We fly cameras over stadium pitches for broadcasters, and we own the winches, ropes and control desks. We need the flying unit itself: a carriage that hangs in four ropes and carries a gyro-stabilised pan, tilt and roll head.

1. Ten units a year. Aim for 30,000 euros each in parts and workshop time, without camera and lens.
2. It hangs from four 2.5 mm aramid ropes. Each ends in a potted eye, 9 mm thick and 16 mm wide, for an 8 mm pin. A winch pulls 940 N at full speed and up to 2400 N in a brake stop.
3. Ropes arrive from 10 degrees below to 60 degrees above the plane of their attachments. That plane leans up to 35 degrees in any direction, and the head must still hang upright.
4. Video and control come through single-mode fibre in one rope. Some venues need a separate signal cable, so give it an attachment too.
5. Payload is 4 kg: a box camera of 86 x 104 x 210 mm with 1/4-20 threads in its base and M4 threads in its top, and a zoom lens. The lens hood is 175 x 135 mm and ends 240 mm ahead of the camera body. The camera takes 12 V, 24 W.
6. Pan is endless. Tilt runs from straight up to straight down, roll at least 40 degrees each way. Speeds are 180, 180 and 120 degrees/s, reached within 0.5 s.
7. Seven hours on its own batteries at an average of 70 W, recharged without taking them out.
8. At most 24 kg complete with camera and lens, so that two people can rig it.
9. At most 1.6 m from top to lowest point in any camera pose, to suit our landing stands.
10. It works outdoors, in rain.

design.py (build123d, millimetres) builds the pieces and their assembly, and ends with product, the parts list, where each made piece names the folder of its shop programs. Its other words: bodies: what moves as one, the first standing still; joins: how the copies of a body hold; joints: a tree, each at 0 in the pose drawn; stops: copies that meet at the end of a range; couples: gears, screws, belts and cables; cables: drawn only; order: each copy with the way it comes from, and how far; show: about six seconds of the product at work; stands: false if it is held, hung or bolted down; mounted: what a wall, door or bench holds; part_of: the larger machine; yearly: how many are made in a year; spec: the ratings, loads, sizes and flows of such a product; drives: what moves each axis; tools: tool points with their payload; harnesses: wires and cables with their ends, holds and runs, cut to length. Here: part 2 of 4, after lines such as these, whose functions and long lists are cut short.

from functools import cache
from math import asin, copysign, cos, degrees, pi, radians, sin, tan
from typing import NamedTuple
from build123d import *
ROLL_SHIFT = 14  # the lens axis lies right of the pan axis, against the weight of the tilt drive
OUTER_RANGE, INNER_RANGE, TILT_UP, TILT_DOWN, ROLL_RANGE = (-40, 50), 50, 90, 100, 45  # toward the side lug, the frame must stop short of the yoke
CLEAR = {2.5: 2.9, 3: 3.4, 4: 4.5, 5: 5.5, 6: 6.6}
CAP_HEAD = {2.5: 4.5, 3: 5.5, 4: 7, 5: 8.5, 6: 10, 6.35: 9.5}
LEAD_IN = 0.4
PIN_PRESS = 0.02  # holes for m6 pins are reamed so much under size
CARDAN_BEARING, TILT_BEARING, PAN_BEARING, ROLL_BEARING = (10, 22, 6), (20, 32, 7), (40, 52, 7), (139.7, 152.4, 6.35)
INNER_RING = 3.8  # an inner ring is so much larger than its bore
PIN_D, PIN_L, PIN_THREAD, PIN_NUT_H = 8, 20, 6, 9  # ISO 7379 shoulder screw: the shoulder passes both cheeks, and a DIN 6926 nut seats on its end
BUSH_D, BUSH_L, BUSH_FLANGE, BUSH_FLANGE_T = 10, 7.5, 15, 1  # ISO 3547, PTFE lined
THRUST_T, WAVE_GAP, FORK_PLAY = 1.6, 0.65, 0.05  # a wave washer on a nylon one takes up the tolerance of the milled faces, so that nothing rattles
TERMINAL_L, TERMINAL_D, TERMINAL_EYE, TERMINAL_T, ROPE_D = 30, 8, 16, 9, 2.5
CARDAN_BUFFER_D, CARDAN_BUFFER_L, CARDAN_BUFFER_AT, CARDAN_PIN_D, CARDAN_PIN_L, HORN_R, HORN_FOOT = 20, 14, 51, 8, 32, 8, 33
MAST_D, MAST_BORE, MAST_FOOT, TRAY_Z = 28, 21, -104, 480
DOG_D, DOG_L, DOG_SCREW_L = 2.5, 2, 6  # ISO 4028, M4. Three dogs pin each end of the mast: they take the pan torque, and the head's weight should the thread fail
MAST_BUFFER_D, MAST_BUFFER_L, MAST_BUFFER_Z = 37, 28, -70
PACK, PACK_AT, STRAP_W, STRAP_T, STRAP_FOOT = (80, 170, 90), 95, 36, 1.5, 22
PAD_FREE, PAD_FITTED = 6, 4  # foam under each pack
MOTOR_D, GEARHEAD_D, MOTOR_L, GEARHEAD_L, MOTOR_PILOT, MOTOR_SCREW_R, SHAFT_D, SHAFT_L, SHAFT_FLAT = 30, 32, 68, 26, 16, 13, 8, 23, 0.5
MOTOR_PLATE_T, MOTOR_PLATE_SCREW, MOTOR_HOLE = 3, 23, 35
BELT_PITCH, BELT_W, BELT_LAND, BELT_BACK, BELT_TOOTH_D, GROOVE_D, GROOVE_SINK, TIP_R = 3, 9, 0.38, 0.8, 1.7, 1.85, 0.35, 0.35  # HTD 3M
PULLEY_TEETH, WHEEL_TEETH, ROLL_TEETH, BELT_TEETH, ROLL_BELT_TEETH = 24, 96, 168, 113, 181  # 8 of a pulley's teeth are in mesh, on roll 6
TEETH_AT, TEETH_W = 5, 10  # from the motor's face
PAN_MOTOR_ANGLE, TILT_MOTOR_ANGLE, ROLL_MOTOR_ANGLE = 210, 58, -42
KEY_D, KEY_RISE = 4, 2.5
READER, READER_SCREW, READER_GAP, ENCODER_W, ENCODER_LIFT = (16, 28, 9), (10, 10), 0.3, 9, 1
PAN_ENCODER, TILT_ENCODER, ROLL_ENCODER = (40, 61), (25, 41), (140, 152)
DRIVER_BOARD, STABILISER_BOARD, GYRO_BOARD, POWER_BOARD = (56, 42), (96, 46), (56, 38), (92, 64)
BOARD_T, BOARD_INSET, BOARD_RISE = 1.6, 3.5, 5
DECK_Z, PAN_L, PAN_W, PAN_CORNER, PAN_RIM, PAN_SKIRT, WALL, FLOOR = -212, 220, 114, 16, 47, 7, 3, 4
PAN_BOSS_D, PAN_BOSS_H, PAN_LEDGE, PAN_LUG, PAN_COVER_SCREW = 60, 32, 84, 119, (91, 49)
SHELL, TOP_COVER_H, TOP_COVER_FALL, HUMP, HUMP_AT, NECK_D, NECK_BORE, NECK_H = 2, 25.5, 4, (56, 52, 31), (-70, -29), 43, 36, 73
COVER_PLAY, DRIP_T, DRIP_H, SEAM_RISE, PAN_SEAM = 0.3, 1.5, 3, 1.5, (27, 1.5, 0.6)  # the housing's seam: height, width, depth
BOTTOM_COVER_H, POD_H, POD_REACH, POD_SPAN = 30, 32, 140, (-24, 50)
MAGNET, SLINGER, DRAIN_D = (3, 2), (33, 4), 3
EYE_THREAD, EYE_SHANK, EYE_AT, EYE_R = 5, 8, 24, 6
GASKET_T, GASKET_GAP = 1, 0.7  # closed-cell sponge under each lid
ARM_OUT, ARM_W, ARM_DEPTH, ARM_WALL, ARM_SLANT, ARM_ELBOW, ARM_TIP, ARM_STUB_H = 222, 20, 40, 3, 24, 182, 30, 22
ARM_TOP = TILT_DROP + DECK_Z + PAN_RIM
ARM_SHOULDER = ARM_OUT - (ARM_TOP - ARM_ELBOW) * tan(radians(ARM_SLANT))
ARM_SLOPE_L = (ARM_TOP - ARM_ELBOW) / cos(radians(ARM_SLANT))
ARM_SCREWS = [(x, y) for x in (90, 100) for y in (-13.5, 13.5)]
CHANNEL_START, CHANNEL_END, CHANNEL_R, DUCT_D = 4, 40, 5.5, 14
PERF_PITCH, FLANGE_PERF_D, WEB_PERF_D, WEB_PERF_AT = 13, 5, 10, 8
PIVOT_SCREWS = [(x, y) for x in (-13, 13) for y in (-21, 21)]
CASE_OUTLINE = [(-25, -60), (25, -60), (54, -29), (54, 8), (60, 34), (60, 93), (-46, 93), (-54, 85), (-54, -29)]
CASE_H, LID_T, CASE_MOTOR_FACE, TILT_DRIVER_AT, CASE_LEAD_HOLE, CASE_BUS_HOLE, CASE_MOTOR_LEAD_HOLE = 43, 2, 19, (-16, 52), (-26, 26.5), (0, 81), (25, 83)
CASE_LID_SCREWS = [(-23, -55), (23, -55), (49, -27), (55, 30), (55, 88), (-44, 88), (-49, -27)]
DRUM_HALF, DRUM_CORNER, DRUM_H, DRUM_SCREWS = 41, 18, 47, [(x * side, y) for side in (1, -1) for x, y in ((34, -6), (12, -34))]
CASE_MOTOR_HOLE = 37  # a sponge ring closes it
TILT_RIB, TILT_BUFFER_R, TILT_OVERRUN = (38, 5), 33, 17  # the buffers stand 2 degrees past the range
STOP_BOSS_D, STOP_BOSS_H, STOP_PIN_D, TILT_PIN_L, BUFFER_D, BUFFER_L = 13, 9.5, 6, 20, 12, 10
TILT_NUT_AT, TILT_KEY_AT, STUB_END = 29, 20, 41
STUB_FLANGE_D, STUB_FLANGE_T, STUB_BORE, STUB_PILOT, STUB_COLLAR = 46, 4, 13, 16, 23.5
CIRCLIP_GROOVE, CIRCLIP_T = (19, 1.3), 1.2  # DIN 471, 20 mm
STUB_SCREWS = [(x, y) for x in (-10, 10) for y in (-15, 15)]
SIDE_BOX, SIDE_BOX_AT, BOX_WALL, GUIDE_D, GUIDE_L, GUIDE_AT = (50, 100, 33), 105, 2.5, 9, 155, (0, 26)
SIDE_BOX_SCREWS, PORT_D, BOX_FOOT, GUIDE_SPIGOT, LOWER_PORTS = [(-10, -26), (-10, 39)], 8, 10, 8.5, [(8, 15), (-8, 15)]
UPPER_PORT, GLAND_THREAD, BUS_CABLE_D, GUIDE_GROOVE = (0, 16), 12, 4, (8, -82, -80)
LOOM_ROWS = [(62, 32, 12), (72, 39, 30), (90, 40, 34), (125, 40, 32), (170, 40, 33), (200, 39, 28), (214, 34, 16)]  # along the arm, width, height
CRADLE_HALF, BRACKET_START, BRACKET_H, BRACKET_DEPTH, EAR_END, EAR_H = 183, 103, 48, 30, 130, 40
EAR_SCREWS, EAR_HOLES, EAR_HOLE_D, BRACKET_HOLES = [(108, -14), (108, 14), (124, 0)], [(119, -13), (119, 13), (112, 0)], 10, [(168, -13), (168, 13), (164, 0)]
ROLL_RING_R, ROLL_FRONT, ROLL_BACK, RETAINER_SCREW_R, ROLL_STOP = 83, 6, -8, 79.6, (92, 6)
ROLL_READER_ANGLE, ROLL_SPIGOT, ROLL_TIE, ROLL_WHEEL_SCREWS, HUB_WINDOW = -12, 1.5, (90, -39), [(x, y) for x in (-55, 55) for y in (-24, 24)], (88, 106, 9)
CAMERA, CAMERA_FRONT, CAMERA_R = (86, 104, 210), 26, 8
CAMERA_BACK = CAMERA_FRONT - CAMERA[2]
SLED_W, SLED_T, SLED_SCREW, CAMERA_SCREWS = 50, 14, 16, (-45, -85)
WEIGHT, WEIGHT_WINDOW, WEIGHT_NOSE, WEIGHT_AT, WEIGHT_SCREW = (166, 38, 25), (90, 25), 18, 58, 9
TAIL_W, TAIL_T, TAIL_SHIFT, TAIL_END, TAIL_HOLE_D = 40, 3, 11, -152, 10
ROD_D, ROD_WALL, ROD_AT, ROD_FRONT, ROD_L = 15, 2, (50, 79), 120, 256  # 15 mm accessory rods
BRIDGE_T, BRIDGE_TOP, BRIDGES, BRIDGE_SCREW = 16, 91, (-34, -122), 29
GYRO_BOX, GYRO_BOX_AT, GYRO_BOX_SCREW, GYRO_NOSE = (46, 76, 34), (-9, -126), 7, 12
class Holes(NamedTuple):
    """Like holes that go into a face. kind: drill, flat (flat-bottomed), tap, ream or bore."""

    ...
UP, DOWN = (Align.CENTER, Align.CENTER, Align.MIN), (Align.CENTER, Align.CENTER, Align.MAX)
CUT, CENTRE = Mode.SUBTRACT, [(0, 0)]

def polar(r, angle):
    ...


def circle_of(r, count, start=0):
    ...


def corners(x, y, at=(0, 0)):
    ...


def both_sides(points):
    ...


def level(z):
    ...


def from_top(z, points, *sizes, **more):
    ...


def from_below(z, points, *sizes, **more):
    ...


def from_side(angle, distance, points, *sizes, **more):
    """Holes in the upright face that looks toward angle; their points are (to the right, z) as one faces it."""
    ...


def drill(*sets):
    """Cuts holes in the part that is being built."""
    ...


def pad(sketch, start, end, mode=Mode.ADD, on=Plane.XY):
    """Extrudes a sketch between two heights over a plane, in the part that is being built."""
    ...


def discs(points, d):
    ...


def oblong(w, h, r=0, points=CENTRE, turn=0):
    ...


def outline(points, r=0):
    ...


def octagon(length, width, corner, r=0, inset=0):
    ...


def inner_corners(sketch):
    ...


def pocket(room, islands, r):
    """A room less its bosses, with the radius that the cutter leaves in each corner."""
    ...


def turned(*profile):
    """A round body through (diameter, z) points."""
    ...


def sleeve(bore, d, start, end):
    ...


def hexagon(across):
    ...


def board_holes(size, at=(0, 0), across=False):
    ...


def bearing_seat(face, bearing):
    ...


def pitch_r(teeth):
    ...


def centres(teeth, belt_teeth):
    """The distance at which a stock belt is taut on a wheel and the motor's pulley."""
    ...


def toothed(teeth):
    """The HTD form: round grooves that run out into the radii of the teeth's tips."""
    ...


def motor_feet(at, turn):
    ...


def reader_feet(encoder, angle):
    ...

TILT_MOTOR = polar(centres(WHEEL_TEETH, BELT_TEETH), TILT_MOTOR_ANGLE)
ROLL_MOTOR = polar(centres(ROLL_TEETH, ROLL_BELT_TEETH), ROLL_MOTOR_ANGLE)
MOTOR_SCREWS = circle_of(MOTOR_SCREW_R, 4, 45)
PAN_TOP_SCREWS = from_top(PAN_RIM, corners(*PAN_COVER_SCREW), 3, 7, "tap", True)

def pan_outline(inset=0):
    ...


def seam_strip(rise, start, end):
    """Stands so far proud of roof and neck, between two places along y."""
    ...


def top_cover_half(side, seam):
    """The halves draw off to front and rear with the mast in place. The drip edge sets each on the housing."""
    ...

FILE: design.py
def make_pan_rear_cover():
    return top_cover_half(1, seam_strip(SEAM_RISE, COVER_PLAY / 2, SHELL))


def make_pan_bottom_cover():
    """The pod under the right shoulder takes the bend of the slip ring's leads."""
    screws, floor = PAN_TOP_SCREWS.points, SHELL - BOTTOM_COVER_H
    pod = [(30, -POD_H), (POD_REACH, -POD_H), (POD_REACH, -18), (POD_REACH - 11, 7), (PAN_L / 2 + 0.6, 7), (PAN_L / 2 + 0.6, 0), (30, 0)]
    with BuildPart() as part:
        pad(pan_outline(), -BOTTOM_COVER_H, 0)
        fillet(part.edges().group_by(Axis.Z)[0], 3)
        pad(outline(pod), -POD_SPAN[1], -POD_SPAN[0], on=Plane.XZ)
        pad(pan_outline(SHELL), floor, 0, CUT)
        pad(outline([(80, floor), (POD_REACH - SHELL, floor), (POD_REACH - SHELL, -19), (POD_REACH - 9, -SHELL), (80, -SHELL)]), SHELL - POD_SPAN[1], -SHELL - POD_SPAN[0], CUT, Plane.XZ)
        pad(oblong(1.5, PAN_W - 30, 0, [(-26, 10)]), floor - SHELL, floor - SHELL + 0.6, CUT)  # seams
        pad(oblong(70, 1.5, 0, [(-16, -32)]), floor - SHELL, floor - SHELL + 0.6, CUT)
        pad(oblong(150, 20, 2, [(4, -14)]), PAN_W / 2 - 0.6, PAN_W / 2, CUT, Plane.XZ)  # recess of the type plate
        pad(discs(both_sides([(70, 0)]), DRAIN_D), -POD_H, floor, CUT)  # drains
        pad(discs(screws, 11), floor, 0)
        pad(discs(CENTRE, 16), floor, floor + 4.6)  # a loose fork turns the slip ring's rotor, which floats 1 mm each way in it
        pad(outline([(-3.2, floor), (3.2, floor), (3.2, floor + 4), (4.2, floor + 5), (-4.2, floor + 5), (-3.2, floor + 4)]), -10, 10, CUT, Plane.YZ)
        drill(from_top(0, screws, CLEAR[3] + 0.4, 3), from_top(-3, screws, 7, BOTTOM_COVER_H))
    return part.part


# ---- Yoke. The arm lies in its own XY plane, with the tilt axis along x.
ARM_FACE = Plane((ARM_OUT, 0, 0), (0, 0, -1), (1, 0, 0))
ARM_INNER_FACE = Plane((ARM_OUT - ARM_W, 0, 0), (0, 0, 1), (-1, 0, 0))
ARM_SLOPE = Plane((ARM_SHOULDER, ARM_TOP, 0), (*polar(1, ARM_SLANT - 90), 0), (*polar(1, ARM_SLANT), 0))


def on_slope(along, depth):
    return tuple(ARM_SLOPE.from_local_coords((along, 0, -depth)))[:2]


def perforation(start, end):
    """Two staggered rows: (along, row)."""
    return [(start + k * PERF_PITCH / 2, 1 - 2 * (k % 2)) for k in range(int((end - start) / PERF_PITCH * 2) + 1)]


FLANGE_PERFS = from_top(ARM_DEPTH / 2, [on_slope(s, 8.5 + 3.5 * row) for s, row in perforation(29, ARM_SLOPE_L - 14)]
                        + [(ARM_OUT - 8.5 - 3.5 * row, s) for s, row in perforation(CHANNEL_END + 12, ARM_ELBOW - 12)], FLANGE_PERF_D, ARM_DEPTH)
SLOPE_PERFS = Holes(ARM_SLOPE.offset(ARM_WALL - ARM_W), [(s, WEB_PERF_AT * row) for s, row in perforation(34, ARM_SLOPE_L - 16)], WEB_PERF_D, ARM_WALL)
ARM_BOX_SCREWS = Holes(ARM_FACE.offset(ARM_WALL - ARM_W), [(x, SIDE_BOX_AT + y) for x, y in SIDE_BOX_SCREWS], CLEAR[4], ARM_WALL)
UPRIGHT_PERFS = Holes(ARM_BOX_SCREWS.face, [(WEB_PERF_AT * row, s) for s, row in perforation(CHANNEL_END + 19.5, ARM_ELBOW - 14)
                                            if row > 0 or all(abs(s - y) > 5 for _, y in ARM_BOX_SCREWS.points)], WEB_PERF_D, ARM_WALL)
ARM_READER_SCREWS = Holes(ARM_INNER_FACE, reader_feet(TILT_ENCODER, 90), 3, 7, "tap", True)
ARM_HOLES = [FLANGE_PERFS, SLOPE_PERFS, UPRIGHT_PERFS, ARM_BOX_SCREWS, bearing_seat(ARM_FACE, TILT_BEARING), Holes(ARM_FACE, PIVOT_SCREWS, 4, 10, "tap", True)]
ARM_JIG_HOLES = [ARM_READER_SCREWS, from_side(90, ARM_TOP, [(-x, y) for x, y in ARM_SCREWS], CLEAR[5], ARM_STUB_H),
                 from_side(180, -PAN_LEDGE, [(ARM_STUB_H / 2 - ARM_TOP, 0)], DUCT_D, 46, blind=True, sink=DUCT_D + 3, point=118)]
LOOM_SCREWS = [s for s, row in perforation(29, ARM_SLOPE_L) if row < 0][4:12:7]


@cache
def make_yoke_arm():
    """A cranked, perforated channel, open outward; the looms lie in it."""
    inner, under = ARM_OUT - ARM_W, ARM_TOP - ARM_STUB_H
    knee = ARM_ELBOW - ARM_W * tan(radians(ARM_SLANT / 2))
    armpit = inner - (under - knee) * tan(radians(ARM_SLANT))
    with BuildPart() as part:
        with BuildSketch() as side:
            add(outline([(inner, -ARM_TIP), (ARM_OUT, -ARM_TIP), (ARM_OUT, ARM_ELBOW), (ARM_SHOULDER, ARM_TOP), (PAN_LEDGE, ARM_TOP), (PAN_LEDGE, under), (armpit, under), (inner, knee)]))
            fillet(inner_corners(side.sketch_local), 8.5)
            fillet(side.vertices().group_by(Axis.Y)[0], 4)
        extrude(amount=ARM_DEPTH / 2, both=True)
        width = ARM_DEPTH - 2 * ARM_WALL
        with BuildPart(mode=CUT):
            pad(oblong(width, ARM_ELBOW, CHANNEL_R, [(0, CHANNEL_END + ARM_ELBOW / 2)]), ARM_WALL - ARM_W, 0, on=ARM_FACE)
            pad(oblong(ARM_SLOPE_L + 40, width, CHANNEL_R, [(CHANNEL_START + ARM_SLOPE_L / 2 + 20, 0)]), ARM_WALL - ARM_W, 0, on=ARM_SLOPE)
        pad(discs(CENTRE, TILT_BEARING[1] - 4), -ARM_W, 0, CUT, ARM_FACE)
        drill(*ARM_HOLES, *ARM_JIG_HOLES)
    return part.part


CASE_LID_HOLES = from_top(CASE_H, CASE_LID_SCREWS, 3, 7, "tap", True)
CASE_BOARD_SCREWS = from_below(0, board_holes(DRIVER_BOARD, TILT_DRIVER_AT), 2.5, FLOOR, "tap")
CASE_MOTOR_SCREWS = from_top(CASE_MOTOR_FACE, motor_feet(TILT_MOTOR, 90), 3, 7, "tap", True)
CASE_BUFFERS = from_top(STOP_BOSS_H, [polar(TILT_BUFFER_R, -90 - TILT_DOWN - TILT_OVERRUN), polar(TILT_BUFFER_R, -90 + TILT_UP + TILT_OVERRUN)], STOP_PIN_D - PIN_PRESS, STOP_BOSS_H, "ream")
CASE_PORTS = from_below(0, [CASE_LEAD_HOLE, CASE_BUS_HOLE, CASE_MOTOR_LEAD_HOLE], PORT_D, FLOOR)
CASE_HOLES = [CASE_LID_HOLES, CASE_MOTOR_SCREWS, CASE_BUFFERS, CASE_BOARD_SCREWS, from_below(0, PIVOT_SCREWS, CLEAR[4], FLOOR),
              from_below(0, DRUM_SCREWS, CLEAR[4], FLOOR), CASE_PORTS]


def case_room(*bosses):
    with BuildSketch() as room:
        add(outline(CASE_OUTLINE))
        offset(amount=-WALL, kind=Kind.INTERSECTION)
    return pocket(room.sketch, [discs(CASE_LID_SCREWS, 9), *bosses], 6.5)


def make_tilt_case():
    (x, high), (_, low) = CASE_MOTOR_SCREWS.points
    steps = [oblong(40, 20, 3, [(x + 15, high + 6)]), oblong(40, 22, 3, [(x + 15, low - 7)])]
    free, (u, v) = CASE_BUFFERS.points
    bosses = [discs([free], STOP_BOSS_D), oblong(40 + STOP_BOSS_D, STOP_BOSS_D, 6, [(u + 20, v)])]  # of the stop pins
    with BuildPart() as part:
        pad(outline(CASE_OUTLINE, 4), 0, CASE_H)
        pad(case_room(), CASE_MOTOR_FACE, CASE_H, CUT)
        pad(case_room(*steps), STOP_BOSS_H, CASE_MOTOR_FACE, CUT)
        pad(case_room(*steps, *bosses), FLOOR, STOP_BOSS_H, CUT)
        pad(discs(CENTRE, TILT_BEARING[1] - 4), 0, FLOOR, CUT)  # the floor keeps the bearing in the arm
        pad(discs([TILT_MOTOR], CASE_MOTOR_HOLE), 0, FLOOR, CUT)
        drill(*CASE_HOLES)
    return part.part


def lid_outline(edge, screws, d=3):
    with BuildSketch() as s:
        add(edge)
        add(discs(screws, CLEAR[d]), mode=CUT)
    return s.sketch


def make_tilt_lid():
    with BuildPart() as part:
        pad(lid_outline(outline(CASE_OUTLINE, 4), CASE_LID_SCREWS), 0, LID_T)
        pad(discs([(0, CASE_OUTLINE[0][1] + WALL + DRAIN_D / 2)], DRAIN_D), 0, LID_T, CUT)  # drain
    return part.part


def gasket(edge, screws, room):
    with BuildPart() as part:
        pad(lid_outline(edge, screws), 0, GASKET_T)
        pad(room, 0, GASKET_T, CUT)
    return part.part


def make_tilt_gasket():
    return gasket(outline(CASE_OUTLINE, 4), CASE_LID_SCREWS, case_room())


def make_encoder_cover():
    """The front half of the tilt housing's inner drum. The halves close round the stub once the reader's gap is set."""
    side = 2 * DRUM_HALF
    with BuildPart() as part:
        pad(octagon(side, side, DRUM_CORNER, 12), -DRUM_H, 0)
        fillet(part.edges().group_by(Axis.Z)[0], 4)
        pad(octagon(side, side, DRUM_CORNER, 12.6, -0.6), -ARM_W - 8, -ARM_W - 3)  # band
        pad(octagon(side, side, DRUM_CORNER, 10, SHELL), SHELL - DRUM_H + 0.5, 0, CUT)
        pad(oblong(ARM_DEPTH + 1, 20, 0, [(0, DRUM_HALF)]), -ARM_W - 0.5, 0, CUT)
        for (x, y), turn in zip(DRUM_SCREWS, (0, -90)):
            u, v = polar(1.3, turn)
            pad(oblong(9.6, 9, 2, [(x + u, y + v)], turn), -14, 0)
        pad(discs(CENTRE, TILT_ENCODER[1] + 2), -DRUM_H, 0, CUT)
        drill(from_top(0, DRUM_SCREWS, 2.8, 14))
        split(bisect_by=Plane.YZ.offset(0.1))
    return part.part


def make_rear_encoder_cover():
    with BuildPart() as part:
        mirror(make_encoder_cover(), about=Plane.YZ)
    return part.part


def make_pivot_cap():
    with BuildPart() as part:
        pad(lid_outline(oblong(ARM_DEPTH, 2 * ARM_TIP - 6, 5), PIVOT_SCREWS, 4), 0, LID_T)
        pad(discs(CENTRE, TILT_BEARING[1] - 4), 0, LID_T, CUT)
    return part.part


def stub_root(back):
    return [(STUB_FLANGE_D, back + STUB_FLANGE_T), (STUB_FLANGE_D, back), (STUB_PILOT - 0.03, back), (STUB_PILOT - 0.03, back - 2), (STUB_PILOT - 1, back - 2.5)]


def stub_screws(back):
    return from_top(back + STUB_FLANGE_T, STUB_SCREWS, CLEAR[4], STUB_FLANGE_T, sink=9)


DRIVE_BACK, IDLER_BACK, JOURNAL = CRADLE_HALF - ROLL_SHIFT - ARM_OUT, CRADLE_HALF + ROLL_SHIFT - ARM_OUT, TILT_BEARING[0]
DRIVE_STUB = [(JOURNAL - 1.4, STUB_END), (JOURNAL, STUB_END - 0.7), (JOURNAL, -TILT_BEARING[2]), (STUB_COLLAR, -TILT_BEARING[2]), (STUB_COLLAR, 1 - ARM_W),
              (TILT_ENCODER[0] - 0.04, -ARM_W), (TILT_ENCODER[0] - 0.04, DRIVE_BACK + STUB_FLANGE_T), *stub_root(DRIVE_BACK)]
IDLER_STUB = [(JOURNAL - 1, 4), (JOURNAL, 3.5), (JOURNAL, -TILT_BEARING[2]), (STUB_COLLAR, -TILT_BEARING[2]), (STUB_COLLAR, IDLER_BACK + STUB_FLANGE_T), *stub_root(IDLER_BACK)]
STUB_KEY = from_side(0, JOURNAL / 2, [(0, TILT_KEY_AT)], KEY_D - PIN_PRESS, 4, "ream")


def make_drive_stub():
    with BuildPart() as part:
        add(turned((STUB_BORE, DRIVE_STUB[0][1]), *DRIVE_STUB, (STUB_BORE, DRIVE_STUB[-1][1])))
        drill(stub_screws(DRIVE_BACK), STUB_KEY)
    return part.part


def make_idler_stub():
    """Collar and circlip hold it in its bearing, so that both arms bear a side load. It passes the roll motor's three phases."""
    with BuildPart() as part:
        add(turned((STUB_BORE + 3, IDLER_STUB[0][1]), *IDLER_STUB, (STUB_BORE + 1.2, IDLER_STUB[-1][1]), (STUB_BORE, IDLER_STUB[-1][1] + 1.5), (STUB_BORE, IDLER_STUB[0][1] - 1.5)))
        add(sleeve(CIRCLIP_GROOVE[0], JOURNAL + 1, 0, CIRCLIP_GROOVE[1]), mode=CUT)
        drill(stub_screws(IDLER_BACK))
    return part.part


def box_lid_screws(size):
    return from_top(size[2], corners(size[0] / 2 - 4, size[1] / 2 - 4), 3, 7, "tap", True)


def box_room(size, *bosses):
    return pocket(oblong(size[0] - 2 * BOX_WALL, size[1] - 2 * BOX_WALL), [oblong(16, 16, 3, corners(size[0] / 2, size[1] / 2)), *bosses], 4.2)


def milled_box(size, *bosses, nose=0):
    with BuildPart() as part:
        pad(oblong(size[0], size[1] + nose, 3, [(0, -nose / 2)]), 0, size[2])
        pad(box_room(size, *bosses), FLOOR, size[2], CUT)
        drill(box_lid_screws(size))
    return part.part


def box_gasket(size, *bosses):
    return gasket(oblong(*size[:2], 3), box_lid_screws(size).points, box_room(size, *bosses))


SIDE_BOX_BOARD = from_below(0, board_holes(DRIVER_BOARD, across=True), 2.5, FLOOR, "tap")
SIDE_BOX_FEET = from_below(0, SIDE_BOX_SCREWS, 4, FLOOR, "tap")
GLAND_PORT, SIDE_BOX_PORTS = from_side(90, SIDE_BOX[1] / 2, [UPPER_PORT], GLAND_THREAD + 0.2, BOX_WALL), from_side(-90, SIDE_BOX[1] / 2 - BOX_FOOT + BOX_WALL, LOWER_PORTS, PORT_D, BOX_WALL)
PORT_RECESS = from_side(-90, SIDE_BOX[1] / 2, LOWER_PORTS, PORT_D + 4, BOX_FOOT - BOX_WALL, "flat", True)
GUIDE_SOCKET = from_side(-90, SIDE_BOX[1] / 2, [GUIDE_AT], GUIDE_SPIGOT, BOX_FOOT, "ream")
GUIDE_PROFILE = [(GUIDE_SPIGOT - 1, BOX_FOOT), (GUIDE_SPIGOT - 0.04, BOX_FOOT - 0.5), (GUIDE_SPIGOT - 0.04, 0), (GUIDE_D, -0.5), (GUIDE_D, 1.5 - GUIDE_L), (GUIDE_D - 3, -GUIDE_L)]
BOX_SPACER = (CLEAR[4], 8, ARM_W - ARM_WALL)


def side_box_foot():
    return oblong(SIDE_BOX[0], 2 * BOX_FOOT, 0, [(0, -SIDE_BOX[1] / 2)])


def make_side_box():
    """Holds the roll driver. Being steel, it balances the tilt drive about the pan axis."""
    with BuildPart() as part:
        add(milled_box(SIDE_BOX, side_box_foot()))
        drill(SIDE_BOX_BOARD, SIDE_BOX_FEET, PORT_RECESS, GUIDE_SOCKET, GLAND_PORT, SIDE_BOX_PORTS)
    return part.part


def make_side_gasket():
    return box_gasket(SIDE_BOX, side_box_foot())


@cache
def make_box_spacer():
    """Stands in the arm's channel, between its web and the side box"""
    return sleeve(*BOX_SPACER[:2], 0, BOX_SPACER[2])


def make_side_box_lid():
    with BuildPart() as part:
        pad(lid_outline(oblong(*SIDE_BOX[:2], 3), box_lid_screws(SIDE_BOX).points), 0, LID_T)
        pad(discs([(0, BOX_FOOT + (DRAIN_D - SIDE_BOX[1]) / 2)], DRAIN_D), 0, LID_T, CUT)  # drain
    return part.part


def make_loop_guide():
    """The camera's cable loops hang from it, clear of the cradle."""
    with BuildPart() as part:
        add(turned((0, GUIDE_PROFILE[0][1]), *GUIDE_PROFILE, (0, -GUIDE_L)))
        add(sleeve(GUIDE_GROOVE[0], GUIDE_D + 1, *GUIDE_GROOVE[1:]), mode=CUT)
    return part.part


def loom_body(inset):
    with BuildPart() as part:
        for k, (x, width, height) in enumerate(LOOM_ROWS):
            with BuildSketch(Plane.YZ.offset(x + inset * ((k == 0) - (k == len(LOOM_ROWS) - 1)))):
                RectangleRounded(width - 2 * inset, 2 * (height - inset), min(width, 2 * height) * 0.42 - inset)
        loft()
    return part.part


def make_loom_cover():
    inside = ARM_DEPTH / 2 - ARM_WALL
    with BuildPart() as part:
        add(loom_body(0))
        for x, width, height in LOOM_ROWS[3:5]:  # straps
            pad(oblong(width + 2, 2 * height + 2, width * 0.42 + 1), x - 2.5, x + 2.5, on=Plane.YZ)
        add(loom_body(SHELL), mode=CUT)
        pad(oblong(10, 46, 4.5), LOOM_ROWS[-2][0], LOOM_ROWS[-1][0] + 1, CUT, Plane.YZ)  # lets the roll driver's cable out
        split(bisect_by=level(0.3))
        for side, gap, length in ((1, 0, 11), (-1, 0.5, 7)):
            pad(oblong(10, length, 0, [(s, side * (inside - gap - length / 2)) for s in LOOM_SCREWS]), -9.5, 4)
            pad(oblong(10, 4, 0, [(s, side * inside) for s in LOOM_SCREWS]), 0.3, 4)
        drill(from_side(90, inside, [(-s, -5) for s in LOOM_SCREWS], 2.8, 11))
    return part.part


# ---- Cradle
BRACKET_END_HOLES = [from_side(0, CRADLE_HALF, [(y, x) for x, y in STUB_SCREWS], 4, 8, "tap"), from_side(0, CRADLE_HALF, CENTRE, STUB_PILOT, 8, "ream")]
BRACKET_FACE_HOLES = [from_top(BRACKET_DEPTH / 2, EAR_SCREWS, 4, BRACKET_DEPTH / 2 - ROLL_FRONT, "tap"), from_top(BRACKET_DEPTH / 2, EAR_HOLES, EAR_HOLE_D, BRACKET_DEPTH / 2 - ROLL_FRONT),
                      from_top(BRACKET_DEPTH / 2, BRACKET_HOLES, EAR_HOLE_D, WALL)]


@cache
def make_side_bracket():
    """A channel, open to the rear. The roll ring's ear lies between its flanges."""
    half, length = BRACKET_DEPTH / 2, CRADLE_HALF - BRACKET_START
    with BuildPart() as part:
        pad(oblong(length, BRACKET_H, 1, [(BRACKET_START + length / 2, 0)]), -half, half)
        pad(oblong(length + 20, EAR_H + 0.1, 4.2, [(BRACKET_START + length / 2 - 18, 0)]), -half, ROLL_FRONT, CUT)
        pad(oblong(CRADLE_HALF - 8 - EAR_END, EAR_H + 0.1, 4.2, [((CRADLE_HALF - 8 + EAR_END) / 2, 0)]), ROLL_FRONT, half - WALL, CUT)
        drill(*BRACKET_END_HOLES, *BRACKET_FACE_HOLES)
    return part.part


ROLL_T = ROLL_FRONT - ROLL_BACK
ROLL_NIP = 0.2  # the bearing stands proud of its seat, so that the retainer clamps it
ROLL_FACE = ROLL_FRONT + ROLL_NIP
ROLL_SEAT = bearing_seat(level(ROLL_FRONT), ROLL_BEARING)._replace(depth=ROLL_BEARING[2] - ROLL_NIP)
RETAINER_SCREWS = from_top(ROLL_FRONT, circle_of(RETAINER_SCREW_R, 8, 22.5), 3, 6, "tap", True)
ROLL_MOTOR_SCREWS = from_top(ROLL_FRONT, motor_feet(ROLL_MOTOR, ROLL_MOTOR_ANGLE + 90), 3, 7, "tap", True)
ROLL_READER_SCREWS = from_below(ROLL_BACK, reader_feet(ROLL_ENCODER, ROLL_READER_ANGLE), 3, 7, "tap", True)
ROLL_RING_HOLES = [RETAINER_SCREWS, ROLL_MOTOR_SCREWS, ROLL_READER_SCREWS, from_top(ROLL_FRONT, both_sides(EAR_SCREWS), CLEAR[4], ROLL_T),
                   from_top(ROLL_FRONT, [*both_sides(EAR_HOLES), (-ROLL_STOP[0], -7)], EAR_HOLE_D, ROLL_T), from_top(ROLL_FRONT, [ROLL_TIE], CLEAR[4], ROLL_T)]


def make_roll_ring():
    with BuildPart() as part:
        with BuildSketch(level(ROLL_BACK)) as face:
            Circle(ROLL_RING_R)
            add(oblong(2 * BRACKET_START + 10, EAR_H / 2 + ROLL_STOP[1], 0, [(0, (ROLL_STOP[1] - EAR_H / 2) / 2)]))
            add(oblong(EAR_END - BRACKET_START, EAR_H, 2, both_sides([((EAR_END + BRACKET_START) / 2, 0)])))
            add(oblong(76, 60, 12, [polar(centres(ROLL_TEETH, ROLL_BELT_TEETH) - 16, ROLL_MOTOR_ANGLE)], ROLL_MOTOR_ANGLE))  # the motor's lobe
            add(outline([(60, -10), (60, -50), (BRACKET_START - 7, -50), (BRACKET_START - 7, -10)]))
            fillet(inner_corners(face.sketch_local), 4.2)
            Circle(ROLL_BEARING[1] / 2 - 1.7, mode=CUT)
            add(discs([ROLL_MOTOR], MOTOR_HOLE), mode=CUT)
        extrude(amount=ROLL_T)
        drill(ROLL_SEAT, *ROLL_RING_HOLES)
    return part.part


def make_roll_retainer():
    with BuildPart() as part:
        pad(lid_outline(discs(CENTRE, 2 * ROLL_RING_R), RETAINER_SCREWS.points), 0, LID_T)
        pad(discs(CENTRE, ROLL_BEARING[1] - 3.4), 0, LID_T, CUT)
    return part.part


HUB_BACK, HUB_FRONT, HUB_SHOULDER = ROLL_BACK - ENCODER_W - 1, ROLL_FACE - ROLL_SPIGOT - 0.3, ROLL_BEARING[0] + 3.5
ROLL_WHEEL_FRONT, SLED_AT = ROLL_FRONT + TEETH_AT + TEETH_W, -CAMERA[1] / 2 - SLED_T / 2
HUB_PROFILE = [(ROLL_BEARING[0] - 0.8, HUB_FRONT), (ROLL_BEARING[0] - 0.04, HUB_FRONT - LEAD_IN), (ROLL_BEARING[0] - 0.04, ROLL_FACE - ROLL_BEARING[2]), (HUB_SHOULDER, ROLL_FACE - ROLL_BEARING[2]),
               (HUB_SHOULDER, ROLL_BACK - 0.5), (ROLL_ENCODER[0] - 0.06, ROLL_BACK - 0.5), (ROLL_ENCODER[0] - 0.06, HUB_BACK + 0.5), (ROLL_ENCODER[0] - 1, HUB_BACK)]
SLED_SCREWS = both_sides([(SLED_SCREW, SLED_AT)])
WEIGHT_SCREWS = [(WEIGHT_AT, -WEIGHT_SCREW), (WEIGHT_AT, WEIGHT_SCREW)]
ROLL_HUB_HOLES = [from_top(HUB_FRONT, ROLL_WHEEL_SCREWS + [(0, -SLED_AT + 2)], 4, 11, "tap", True), from_top(HUB_FRONT, SLED_SCREWS + WEIGHT_SCREWS, CLEAR[4], HUB_FRONT - HUB_BACK),
                  from_top(HUB_FRONT, [(-56, -9), (-56, 9)], 15, HUB_FRONT - HUB_BACK)]
ROLL_WHEEL_HOLES = [from_top(ROLL_WHEEL_FRONT, points, d, ROLL_WHEEL_FRONT - ROLL_FACE + ROLL_SPIGOT) for points, d in ((ROLL_HUB_HOLES[0].points + ROLL_HUB_HOLES[1].points, CLEAR[4]), (ROLL_HUB_HOLES[2].points, 15))]


def make_roll_hub():
    with BuildPart() as part:
        add(turned((0, HUB_FRONT), *HUB_PROFILE, (0, HUB_BACK)))
        pad(oblong(*HUB_WINDOW), HUB_BACK, HUB_FRONT, CUT)
        drill(*ROLL_HUB_HOLES)
    return part.part


def make_roll_wheel():
    """Its spigot centres it in the bearing's inner ring, which it clamps to the hub."""
    with BuildPart() as part:
        pad(toothed(ROLL_TEETH), ROLL_FRONT + TEETH_AT, ROLL_WHEEL_FRONT)
        pad(discs(CENTRE, HUB_SHOULDER), ROLL_FACE, ROLL_FRONT + TEETH_AT)
        pad(discs(CENTRE, ROLL_BEARING[0] - 0.04), ROLL_FACE - ROLL_SPIGOT, ROLL_FACE)
        pad(oblong(*HUB_WINDOW), HUB_FRONT, ROLL_WHEEL_FRONT, CUT)
        drill(*ROLL_WHEEL_HOLES)
    return part.part


SLED_L = HUB_BACK - CAMERA_BACK
SLED_END_HOLES = [from_side(angle, distance, both_sides([(SLED_SCREW, -SLED_T / 2)]), 4, depth, "tap", True) for angle, distance, depth in ((-90, HUB_BACK, 13), (90, -CAMERA_BACK, 10))]
WEIGHT_HOLES = from_side(180, 0, both_sides([(WEIGHT_SCREW, 0)]), 4, 13, "tap", True)
SLED_WEB = 5


def make_camera_plate():
    """Its y runs back from the tilt axis. The camera's 1/4-20 screws (ISO 1222) slide in the slots, to trim the tilt balance"""
    with BuildPart() as part:
        pad(oblong(SLED_W, SLED_L, 1, [(0, SLED_L / 2 - HUB_BACK)]), -SLED_T, 0)
        pad(oblong(22, SLED_L - 16, 6.5, [(0, SLED_L / 2 - HUB_BACK)]), -SLED_T, -SLED_WEB, CUT)
        pad(oblong(7, 22, 3.4, [(0, -z) for z in CAMERA_SCREWS]), -SLED_WEB, 0, CUT)
        drill(*SLED_END_HOLES)
    return part.part


def make_trim_weight():
    """Runs back from the hub along the camera's right side, and balances the lens and its grip. The window frees the camera's vents"""
    with BuildPart() as part:
        with BuildSketch():
            add(oblong(*WEIGHT[:2], 3, [(WEIGHT[0] / 2, 0)]))
            add(oblong(*WEIGHT_WINDOW, 6.5, [(WEIGHT_NOSE + WEIGHT_WINDOW[0] / 2, 0)]), mode=CUT)
        extrude(amount=WEIGHT[2] / 2, both=True)
        drill(WEIGHT_HOLES)
    return part.part


def make_cable_bracket():
    """The perforated tail that the camera's leads are tied to."""
    top, left, right = SLED_AT + SLED_T / 2, TAIL_SHIFT - TAIL_W / 2, TAIL_SHIFT + TAIL_W / 2
    edge = [(-SLED_W / 2, top), (-SLED_W / 2, top - SLED_T), (left, top - 30), (left, TAIL_END), (right, TAIL_END), (right, top)]
    rows = [(TAIL_SHIFT + x, TAIL_END + 13 + 8 * k) for k in range(7) for x in ((0,) if k % 2 else (-11, 11))]
    with BuildPart() as part:
        pad(lid_outline(outline(edge, 2), SLED_SCREWS, 4), 0, TAIL_T)
        pad(discs(rows, TAIL_HOLE_D), 0, TAIL_T, CUT)
    return part.part


@cache
def make_top_rod():
    return sleeve(ROD_D - 2 * ROD_WALL, ROD_D, -ROD_L, 0)


BRIDGE_BORES = from_top(BRIDGE_T / 2, both_sides([ROD_AT]), ROD_D + 0.1, BRIDGE_T, "ream", sink=ROD_D + 1)
BRIDGE_FEET = from_side(90, BRIDGE_TOP, both_sides([(BRIDGE_SCREW, 0)]), CLEAR[4], BRIDGE_TOP - CAMERA[1] / 2, sink=9.2)
BRIDGE_LOCKS = from_side(90, BRIDGE_TOP, both_sides([(ROD_AT[0], 0)]), 4, 5.5, "tap")
BRIDGE_BOX_SCREWS = from_side(90, BRIDGE_TOP, [(side * GYRO_BOX_SCREW - GYRO_BOX_AT[0], 0) for side in (-1, 1)], 4, 8, "tap")

@cache
def make_rod_bridge():
    foot, reach = CAMERA[1] / 2, ROD_AT[0] + 11
    half = [(BRIDGE_SCREW + 6, foot), (reach, ROD_AT[1] - 7), (reach, BRIDGE_TOP)]
    with BuildPart() as part:
        pad(outline(half + [(-x, y) for x, y in half[::-1]], 5), -BRIDGE_T / 2, BRIDGE_T / 2)
        pad(oblong(2 * BRIDGE_SCREW - 12, BRIDGE_TOP - foot - 12, 6.5, [(0, (BRIDGE_TOP + foot) / 2 - 2)]), -BRIDGE_T / 2, BRIDGE_T / 2, CUT)
        drill(BRIDGE_BORES, BRIDGE_FEET, BRIDGE_LOCKS, BRIDGE_BOX_SCREWS)
    return part.part


GYRO_BOX_FEET = from_below(0, both_sides([(GYRO_BOX_SCREW, GYRO_BOX_AT[1] - BRIDGES[1])]), CLEAR[4], FLOOR)
GYRO_BOX_BOARD = from_below(0, board_holes(GYRO_BOARD, across=True), 2.5, FLOOR, "tap")
GYRO_BOX_DRAIN = from_below(0, [(0, 5 - GYRO_BOX[1] / 2)], DRAIN_D, FLOOR)
GYRO_BOX_PORTS = [from_side(90, GYRO_BOX[1] / 2, [(-6, 24), (6, 24)], PORT_D, BOX_WALL), from_side(180, GYRO_BOX[0] / 2, [(20, 26)], PORT_D, BOX_WALL)]
GYRO_PERFS = from_side(-90, GYRO_BOX[1] / 2 + GYRO_NOSE, [(-15, 6), (-5, 6), (5, 6), (15, 6), (-10, 14.5), (0, 14.5), (10, 14.5)], 7, GYRO_NOSE - 2, blind=True, point=118)
GYRO_EYE = from_top(GYRO_BOX[2], [(7 - GYRO_BOX[0] / 2, -(GYRO_BOX[1] + GYRO_NOSE) / 2)], EYE_THREAD, EYE_SHANK + 1.5, "tap", True)


def make_gyro_box():
    """Its solid, perforated nose carries the lanyard's eye."""
    with BuildPart() as part:
        add(milled_box(GYRO_BOX, nose=GYRO_NOSE))
        drill(GYRO_BOX_FEET, GYRO_BOX_BOARD, GYRO_BOX_DRAIN, *GYRO_BOX_PORTS, GYRO_PERFS, GYRO_EYE)
    return part.part


def make_gyro_gasket():
    return box_gasket(GYRO_BOX)


def make_gyro_lid():
    with BuildPart() as part:
        pad(lid_outline(oblong(*GYRO_BOX[:2], 3), box_lid_screws(GYRO_BOX).points), 0, LID_T)
    return part.part


# ---- Boards, bare
@cache
def bare_board(size):
    with BuildPart() as part:
        Box(*size, BOARD_T, align=UP)
        drill(from_top(BOARD_T, board_holes(size), 2.7, BOARD_T))
    return part.part


def make_driver_board():
    return bare_board(DRIVER_BOARD)


def make_stabiliser_board():
    return bare_board(STABILISER_BOARD)


def make_gyro_board():
    return bare_board(GYRO_BOARD)


def make_power_board():
    return bare_board(POWER_BOARD)


# ---- Standard parts
def socket_screw(d, length, head, top, key):
    with BuildPart() as part:
        add(turned((0, -length), (0.77 * d, -length), (d, 0.12 * d - length), *head, (0, top)))
        pad(hexagon(key), top - 0.4 * d, top, CUT)
    return part.part


@cache
def make_cap_screw(d, length):
    return socket_screw(d, length, [(d, 0), (CAP_HEAD[d], 0), (CAP_HEAD[d], d)], d, 0.8 * d)


@cache
def make_button_screw(d, length):
    return socket_screw(d, length, [(d, 0), (1.9 * d, 0), (1.9 * d, 0.1 * d), (1.5 * d, 0.35 * d), (0.85 * d, 0.55 * d)], 0.55 * d, 0.65 * d)


@cache
def make_countersunk_screw(d, length):
    return socket_screw(d, length, [(d, -0.62 * d), (2.24 * d, 0)], 0, 0.65 * d)


@cache
def make_set_screw(d, length):
    return socket_screw(d, length, [(d, 0)], 0, d / 2)


@cache
def make_dog_screw():
    with BuildPart() as part:
        add(make_set_screw(4, DOG_SCREW_L - DOG_L))
        pad(discs(CENTRE, DOG_D), -DOG_SCREW_L, DOG_L - DOG_SCREW_L)
    return part.part


@cache
def make_tapping_screw():
    return socket_screw(3.5, 13, [(3.5, 0), (6.6, 0), (6.6, 1.7), (4.5, 2.9)], 2.9, 2.5)


@cache
def make_link_pin():
    return socket_screw(PIN_THREAD, PIN_L + 11, [(PIN_THREAD, -PIN_L), (PIN_D - 0.02, -PIN_L), (PIN_D - 0.02, 0), (13, 0), (13, 5.5)], 5.5, 4)


@cache
def make_link_nut():
    with BuildPart() as part:
        add(turned((0, 0), (14.2, 0), (14.2, 1.1), (9.4, 2.2), (9.4, PIN_NUT_H - 0.7), (8, PIN_NUT_H), (0, PIN_NUT_H)))
        pad(hexagon(10), 0, PIN_NUT_H - 3)
        pad(discs(CENTRE, PIN_THREAD), 0, PIN_NUT_H, CUT)
    return part.part


@cache
def make_link_bush():
    end = BUSH_FLANGE_T - BUSH_L
    return turned((PIN_D + 0.04, end), (BUSH_D - 0.4, end), (BUSH_D, end + 0.6), (BUSH_D, 0), (BUSH_FLANGE, 0), (BUSH_FLANGE, BUSH_FLANGE_T), (PIN_D + 0.04, BUSH_FLANGE_T))


@cache
def make_thrust_washer():
    return sleeve(8.4, 16, 0, THRUST_T)


@cache
def make_wave_washer():
    return sleeve(8.4, 16, 0, 0.5)


@cache
def make_dowel(d, length):
    return turned((0, 0), (d - 0.6, 0), (d, 0.3), (d, length - 0.3), (d - 0.6, length), (0, length))


def raceway(land, width, play):
    return [(land + play, width / 2 - 1.2), (land + play - 1.2, width / 2 - 0.6), (land + play - 1.2, width / 2 + 0.6), (land + play, width / 2 + 1.2)]


@cache
def make_inner_ring(bearing):
    bore, _, w = bearing
    land = bore + INNER_RING
    return turned((bore, 0), (land, 0), *raceway(land, w, 0), (land, w), (bore, w))


@cache
def make_outer_ring(bearing):
    """With its balls and both seals."""
    bore, d, w = bearing
    balls, lip = raceway(bore + INNER_RING, w, 0.1), d - 5
    return turned((balls[0][0], 0.3), (lip, 0.3), (lip, 0), (d, 0), (d, w), (lip, w), (lip, w - 0.3), (balls[0][0], w - 0.3), *balls[::-1])


def make_lock_nut(thread, d, height):
    with BuildPart() as part:
        add(sleeve(thread, d, 0, height))
        with PolarLocations(d / 2, 4):
            Box(4, 5, height, align=UP, mode=CUT)
    return part.part


@cache
def make_nut(thread, across, height):
    with BuildPart() as part:
        pad(hexagon(across), 0, height)
        pad(discs(CENTRE, thread), 0, height, CUT)
    return part.part


@cache
def make_clinch_nut():
    return turned((4, -0.9), (5.4, -0.9), (5.4, 0), (7.9, 0), (7.9, 2), (4, 2))


@cache
def make_board_spacer():
    return sleeve(2.7, 5, 0, BOARD_RISE)


@cache
def make_stop_buffer():
    return sleeve(STOP_PIN_D - 0.3, BUFFER_D, -BUFFER_L, 0)


@cache
def make_cardan_buffer():
    return sleeve(CARDAN_PIN_D - 0.5, CARDAN_BUFFER_D, -CARDAN_BUFFER_L, 0)


def make_circlip():
    inner = CIRCLIP_GROOVE[0] / 2
    with BuildPart() as part:
        with BuildSketch():
            add(discs([(0, 0.5)], 2 * (inner + 2.1)))
            add(oblong(11.6, 10, 0, [(0, -inner - 1)]))
            Circle(inner + 4, mode=Mode.INTERSECT)
            Circle(inner, mode=CUT)
            add(oblong(3.6, 12, 0, [(0, -inner - 1)]), mode=CUT)
            add(discs(both_sides([(3.8, -10.9)]), 2), mode=CUT)
        extrude(amount=CIRCLIP_T)
    return part.part


def make_index_magnet():
    return turned((0, 0), (MAGNET[0], 0), MAGNET, (0, MAGNET[1]))


def make_slinger():
    """Throws the rain that runs down the mast clear of the gap in the cover's neck."""
    with BuildPart() as part:
        Torus(sum(SLINGER) / 2, SLINGER[1] / 2)
    return part.part


@cache
def make_battery_pad():
    with BuildPart() as part:
        pad(oblong(PACK[0] - 6, PACK[1] - 10, 4), 0, PAD_FREE)
    return part.part


@cache
def make_grommet(hole, wall, bore=0):
    bore, lip = bore or hole - 2, hole + 2.5
    return turned((bore, 1.2), (lip, 1.2), (lip, 0), (hole, 0), (hole, -wall), (lip, -wall), (lip, -wall - 1.2), (bore, -wall - 1.2))


TIE_MOUNT = (12.5, 3.5)


@cache
def make_tie_mount():
    with BuildPart() as part:
        Box(TIE_MOUNT[0], *TIE_MOUNT, align=UP)
        pad(oblong(TIE_MOUNT[0], 3.2), 1, 2.5, CUT)
    return part.part


@cache
def make_roll_pad():
    return turned((0, -3), (10, -3), (10, 0), (0, 0))


def make_mast_buffer():
    return sleeve(MAST_D - 1, MAST_BUFFER_D, 0, MAST_BUFFER_L)


@cache
def make_rope_terminal():
    """An eye with a cone socket, in which the rope's fanned end is potted. Its square back keeps it in line in the clevis."""
    with BuildPart() as part:
        pad(oblong(TERMINAL_EYE, TERMINAL_EYE, 1.5), -TERMINAL_T / 2, TERMINAL_T / 2)
        pad(discs(CENTRE, TERMINAL_D), 0, TERMINAL_L, on=Plane.YZ)
        pad(discs(CENTRE, PIN_D + 0.1), -TERMINAL_T / 2, TERMINAL_T / 2, CUT)
    return part.part


@cache
def make_eye_screw():
    with BuildPart() as part:
        add(turned((0, -EYE_SHANK), (EYE_THREAD, -EYE_SHANK), (EYE_THREAD, 0), (10, 0), (10, 2), (8, 3), (8, EYE_AT - EYE_R - 3), (5, EYE_AT - EYE_R + 0.5), (0, EYE_AT - EYE_R + 0.5)))
        with Locations((0, 0, EYE_AT)):
            Torus(EYE_R, 2, rotation=(90, 0, 0))
    return part.part


CABLE_GLAND_D = GLAND_THREAD  # entry thread, major diameter
CABLE_GLAND_TL = 8  # length of the entry thread, from the hexagon
CABLE_GLAND_RING = 1  # sealing ring under the hexagon, squeezed
CABLE_GLAND_S = 15  # spanner size of body and dome nut
CABLE_GLAND_H = 21  # height above the panel, tightened
CABLE_GLAND_HEX = 5.0  # top of the body's hexagon above the panel
CABLE_GLAND_NECK = 12.4  # neck inside the dome nut
CABLE_GLAND_SEAL = 9.8  # outside of the seal
CABLE_GLAND_CMAX = 7  # thickest cable
CABLE_GLAND_NS = 18  # spanner size of the locknut
CABLE_GLAND_NT = 5  # thickness of the locknut
CABLE_GLAND_PANEL = 2  # panel between sealing ring and locknut, as drawn


def cable_gland_helper(s, z, h):
    with BuildPart() as hexagon:
        with Locations((0, 0, z)):
            Cylinder(0.578 * s, h, align=(Align.CENTER, Align.CENTER, Align.MIN))
        chamfer(hexagon.faces().sort_by(Axis.Z)[-1].edges(), 0.05 * s)
        with BuildSketch(Plane.XY.offset(z)):
            RegularPolygon(s / 2, 6, major_radius=False)
        extrude(amount=h, mode=Mode.INTERSECT)
    return hexagon.part


def make_cable_gland_body():
    r, top, end = CABLE_GLAND_D / 2, 0.66 * CABLE_GLAND_H, CABLE_GLAND_RING - CABLE_GLAND_TL
    with BuildPart() as body:
        add(cable_gland_helper(CABLE_GLAND_S, CABLE_GLAND_RING, CABLE_GLAND_HEX - CABLE_GLAND_RING))
        with BuildSketch(Plane.XZ):  # entry thread below, neck for the dome nut above
            Polygon((0, end), (r - 0.7, end), (r, end + 0.7), (r, CABLE_GLAND_RING + 0.5), (CABLE_GLAND_NECK / 2, CABLE_GLAND_RING + 0.5), (CABLE_GLAND_NECK / 2, top), (0, top), align=None)
        revolve(axis=Axis.Z)
        with BuildSketch(Plane.XZ):  # cable bore, and the pocket of the seal
            Polygon((0, -CABLE_GLAND_TL - 1), (CABLE_GLAND_CMAX / 2 + 0.4, -CABLE_GLAND_TL - 1), (CABLE_GLAND_CMAX / 2 + 0.4, CABLE_GLAND_HEX), (CABLE_GLAND_SEAL / 2, CABLE_GLAND_HEX), (CABLE_GLAND_SEAL / 2, top + 1), (0, top + 1), align=None)
        revolve(axis=Axis.Z, mode=Mode.SUBTRACT)
    return body.part


def make_cable_gland_seal():
    with BuildPart() as seal:
        with BuildSketch(Plane.XZ):
            Polygon((CABLE_GLAND_CMAX / 2, CABLE_GLAND_HEX), (CABLE_GLAND_SEAL / 2 - 0.05, CABLE_GLAND_HEX), (CABLE_GLAND_SEAL / 2 - 0.05, 0.7 * CABLE_GLAND_H), (CABLE_GLAND_CMAX / 2 + 0.6, 0.93 * CABLE_GLAND_H), (CABLE_GLAND_CMAX / 2, 0.93 * CABLE_GLAND_H), align=None)
        revolve(axis=Axis.Z)
        with BuildSketch():  # the sealing ring under the hexagon
            Circle(CABLE_GLAND_S / 2)
            Circle(CABLE_GLAND_D / 2 + 0.1, mode=Mode.SUBTRACT)
        extrude(amount=CABLE_GLAND_RING)
    return seal.part


def make_cable_gland_dome_nut():
    low, mouth = CABLE_GLAND_HEX + 1, CABLE_GLAND_CMAX / 2 + 0.7
    with BuildPart() as nut:
        add(cable_gland_helper(CABLE_GLAND_S, low, 0.64 * CABLE_GLAND_H - low))
        with BuildSketch(Plane.XZ):  # the rounded dome
            with BuildLine():
                Polyline((0, low), (0.48 * CABLE_GLAND_S, low), (0.48 * CABLE_GLAND_S, 0.7 * CABLE_GLAND_H))
                RadiusArc((0.48 * CABLE_GLAND_S, 0.7 * CABLE_GLAND_H), (mouth + 0.5, CABLE_GLAND_H), -0.42 * CABLE_GLAND_S)
                Polyline((mouth + 0.5, CABLE_GLAND_H), (0, CABLE_GLAND_H), (0, low))
            make_face()
        revolve(axis=Axis.Z)
        with BuildSketch(Plane.XZ):  # thread, then the cone that squeezes the seal
            Polygon((0, low - 1), (CABLE_GLAND_NECK / 2 + 0.05, low - 1), (CABLE_GLAND_NECK / 2 + 0.05, 0.67 * CABLE_GLAND_H), (CABLE_GLAND_SEAL / 2, 0.7 * CABLE_GLAND_H + 0.1), (mouth, 0.93 * CABLE_GLAND_H), (mouth, CABLE_GLAND_H + 1), (0, CABLE_GLAND_H + 1), align=None)
        revolve(axis=Axis.Z, mode=Mode.SUBTRACT)
    return nut.part


def make_cable_gland_locknut():
    with BuildPart() as nut:
        add(cable_gland_helper(CABLE_GLAND_NS, CABLE_GLAND_PANEL, CABLE_GLAND_NT), rotation=(180, 0, 0))
        Cylinder(CABLE_GLAND_D / 2 + 0.05, 4 * CABLE_GLAND_H, mode=Mode.SUBTRACT)
    return nut.part


def make_motor_seal():
    return sleeve(GEARHEAD_D - 0.4, CASE_MOTOR_HOLE + 2, 0, FLOOR)


CHARGE_THREAD, CHARGE_REAR, CHARGE_PINS = 16, 13, circle_of(3.8, 4, 45)


def make_charge_socket():
    with BuildPart() as part:
        add(turned((0, -9), (15, -9), (15, -2.5), (20, -2.5), (20, 0), (CHARGE_THREAD, 0), (CHARGE_THREAD, 9), (12, 9), (12, CHARGE_REAR), (0, CHARGE_REAR)))
        pad(discs(CHARGE_PINS, 1.6), -9, -2, CUT)
    return part.part


FIBRE_THREAD, FIBRE_SOCKET_L, FIBRE_PLUG_L = 14, 12, 48


def make_fibre_plug():
    """Screws on the converter's socket, and grips the cable's aramid yarn ahead of a bend boot."""
    with BuildPart() as part:
        add(turned((FIBRE_THREAD, -7), (18, -7), (18, 8), (13, 10), (13, 24), (9, 25), (4, FIBRE_PLUG_L), (0, FIBRE_PLUG_L), (0, 0), (FIBRE_THREAD, 0)))
        pad(discs(circle_of(9.4, 12), 2), -7, 9, CUT)
    return part.part


# ---- Bought units
@cache
def make_motor():
    with BuildPart() as part:
        add(turned((0, -MOTOR_L), (MOTOR_D - 3, -MOTOR_L), (MOTOR_D, 1.5 - MOTOR_L), (MOTOR_D, -GEARHEAD_L), (GEARHEAD_D, -GEARHEAD_L), (GEARHEAD_D, 0), (MOTOR_PILOT, 0), (MOTOR_PILOT, 2), (0, 2)))
        drill(from_top(2, CENTRE, SHAFT_D + 0.06, 16), from_top(0, MOTOR_SCREWS, 3, 6))
    return part.part


@cache
def make_motor_shaft():
    with BuildPart() as part:
        pad(discs(CENTRE, SHAFT_D), -13.95, SHAFT_L)
        pad(oblong(2 * SHAFT_FLAT, SHAFT_D, 0, [(SHAFT_D / 2, 0)]), SHAFT_L - 12, SHAFT_L, CUT)
    return part.part


TIMING_PULLEY_TEETH = PULLEY_TEETH  # teeth
TIMING_PULLEY_OD = 22.16  # diameter over the teeth
TIMING_PULLEY_DEPTH = 1.28  # groove depth
TIMING_PULLEY_TOP = 2  # groove width at the mouth
TIMING_PULLEY_BOT = 1.84  # groove width at the bottom
TIMING_PULLEY_ROUND = 0.88  # groove corner radius
TIMING_PULLEY_FACE = 10.3  # width between the flanges
TIMING_PULLEY_FD = 26  # flange diameter
TIMING_PULLEY_FT = 1.2  # flange thickness
TIMING_PULLEY_HUB = 16  # hub diameter
TIMING_PULLEY_HUBL = 7.5  # hub length
TIMING_PULLEY_L = 20.2  # length overall
TIMING_PULLEY_BORE = 8  # bore, H8
TIMING_PULLEY_KEYW = 0  # keyway width, 0 if none
TIMING_PULLEY_KEYH = 0  # keyway depth in the hub, 0 if none
TIMING_PULLEY_SCREW = 4  # set screw thread


def make_timing_pulley_pulley():
    with BuildSketch() as groove:
        Polygon((0.3, TIMING_PULLEY_TOP / 2), (-TIMING_PULLEY_DEPTH, TIMING_PULLEY_BOT / 2), (-TIMING_PULLEY_DEPTH, -TIMING_PULLEY_BOT / 2), (0.3, -TIMING_PULLEY_TOP / 2), align=None)
        fillet(groove.vertices().sort_by(Axis.X)[:2], TIMING_PULLEY_ROUND)
    with BuildPart() as pulley:
        with Locations((0, 0, TIMING_PULLEY_HUBL)):
            Cylinder(TIMING_PULLEY_OD / 2 - TIMING_PULLEY_DEPTH - 0.4, TIMING_PULLEY_L - TIMING_PULLEY_HUBL, align=(Align.CENTER, Align.CENTER, Align.MIN))
        with Locations((0, 0, TIMING_PULLEY_HUBL), (0, 0, TIMING_PULLEY_L - TIMING_PULLEY_FT)):
            Cylinder(TIMING_PULLEY_FD / 2, TIMING_PULLEY_FT, align=(Align.CENTER, Align.CENTER, Align.MIN))
        Cylinder(TIMING_PULLEY_HUB / 2, TIMING_PULLEY_HUBL, align=(Align.CENTER, Align.CENTER, Align.MIN))
        Cylinder(TIMING_PULLEY_BORE / 2, 3 * TIMING_PULLEY_L, mode=Mode.SUBTRACT)
        if TIMING_PULLEY_KEYW:
            with Locations((TIMING_PULLEY_BORE / 4 + TIMING_PULLEY_KEYH / 2, 0, 0)):
                Box(TIMING_PULLEY_BORE / 2 + TIMING_PULLEY_KEYH, TIMING_PULLEY_KEYW, 3 * TIMING_PULLEY_L, mode=Mode.SUBTRACT)
        for turn in (0, 90):  # threaded holes for the set screws
            with Locations(Location((0, 0, TIMING_PULLEY_HUBL / 2), (0, 0, turn)) * Location((0, 0, 0), (0, 90, 0))):
                Cylinder(TIMING_PULLEY_SCREW / 2 + 0.03, TIMING_PULLEY_HUB, align=(Align.CENTER, Align.CENTER, Align.MIN), mode=Mode.SUBTRACT)
        with BuildSketch(Plane.XY.offset(TIMING_PULLEY_HUBL + TIMING_PULLEY_FT)):
            Circle(TIMING_PULLEY_OD / 2)
            Circle(TIMING_PULLEY_OD / 2 - TIMING_PULLEY_DEPTH - 0.4, mode=Mode.SUBTRACT)
            with PolarLocations(TIMING_PULLEY_OD / 2, TIMING_PULLEY_TEETH):
                add(groove.sketch, mode=Mode.SUBTRACT)
        extrude(amount=TIMING_PULLEY_FACE)
    return pulley.part


PULLEY_SEAT = Pos(0, 0, TEETH_AT + (TEETH_W + TIMING_PULLEY_FACE) / 2 + TIMING_PULLEY_FT + TIMING_PULLEY_HUBL) * Rot(180, 0, 0)  # its hub points away from the motor
PULLEY_LOCKS = [from_side(angle, TIMING_PULLEY_HUB / 2, [(0, TIMING_PULLEY_HUBL / 2)], TIMING_PULLEY_SCREW, (TIMING_PULLEY_HUB - SHAFT_D) / 2) for angle in (0, 90)]


def belt_path(teeth, belt_teeth):
    """The wheel's and the pulley's pitch radius, their distance, the angle of the runs, and the belt's length from behind the wheel to where it leaves it."""
    big, small, c = pitch_r(teeth), pitch_r(PULLEY_TEETH), centres(teeth, belt_teeth)
    a = asin((big - small) / c)
    return big, small, c, a, big * (pi / 2 + a)


def belt_phase(teeth, groove_angle):
    return (180 - groove_angle) * teeth / 360 % 1


def pulley_turn(teeth, belt_teeth, groove_angle):
    return (belt_teeth / 2 - belt_phase(teeth, groove_angle)) % 1 * 360 / PULLEY_TEETH


def make_belt(teeth, belt_teeth, groove_angle):
    """The wheel is at the origin with a groove at groove_angle, the pulley on +x. The teeth lack their root radii"""
    big, small, c, a, leave = belt_path(teeth, belt_teeth)
    length, inward = belt_teeth * BELT_PITCH, BELT_LAND + GROOVE_SINK

    def tooth(s):
        side, s = (1, s) if s < length / 2 else (-1, length - s)
        if s < leave:
            x, y = polar(big - inward, 180 - degrees(s / big))
        elif s < leave + c * cos(a):
            x, y = (big - inward) * sin(a) + (s - leave) * cos(a), (big - inward) * cos(a) - (s - leave) * sin(a)
        else:
            x, y = polar(small - inward, degrees((length / 2 - s) / small))
            x += c
        return x, side * y

    with BuildPart() as part:
        with BuildSketch(level(TEETH_AT + (TEETH_W - BELT_W) / 2)):
            for out, mode in ((BELT_BACK, Mode.ADD), (-BELT_LAND, CUT)):
                (x, y), (u, v) = polar(big + out, 90 - degrees(a)), polar(small + out, 90 - degrees(a))
                with BuildLine():
                    ThreePointArc((x, y), (-big - out, 0), (x, -y))
                    Line((x, -y), (c + u, -v))
                    ThreePointArc((c + u, -v), (c + small + out, 0), (c + u, v))
                    Line((c + u, v), (x, y))
                make_face(mode=mode)
            add(discs([tooth((k + belt_phase(teeth, groove_angle)) * BELT_PITCH) for k in range(belt_teeth)], BELT_TOOTH_D))
        extrude(amount=BELT_W)
    return part.part


def make_encoder_ring(encoder, width=ENCODER_W):
    return sleeve(*encoder, 0, width)
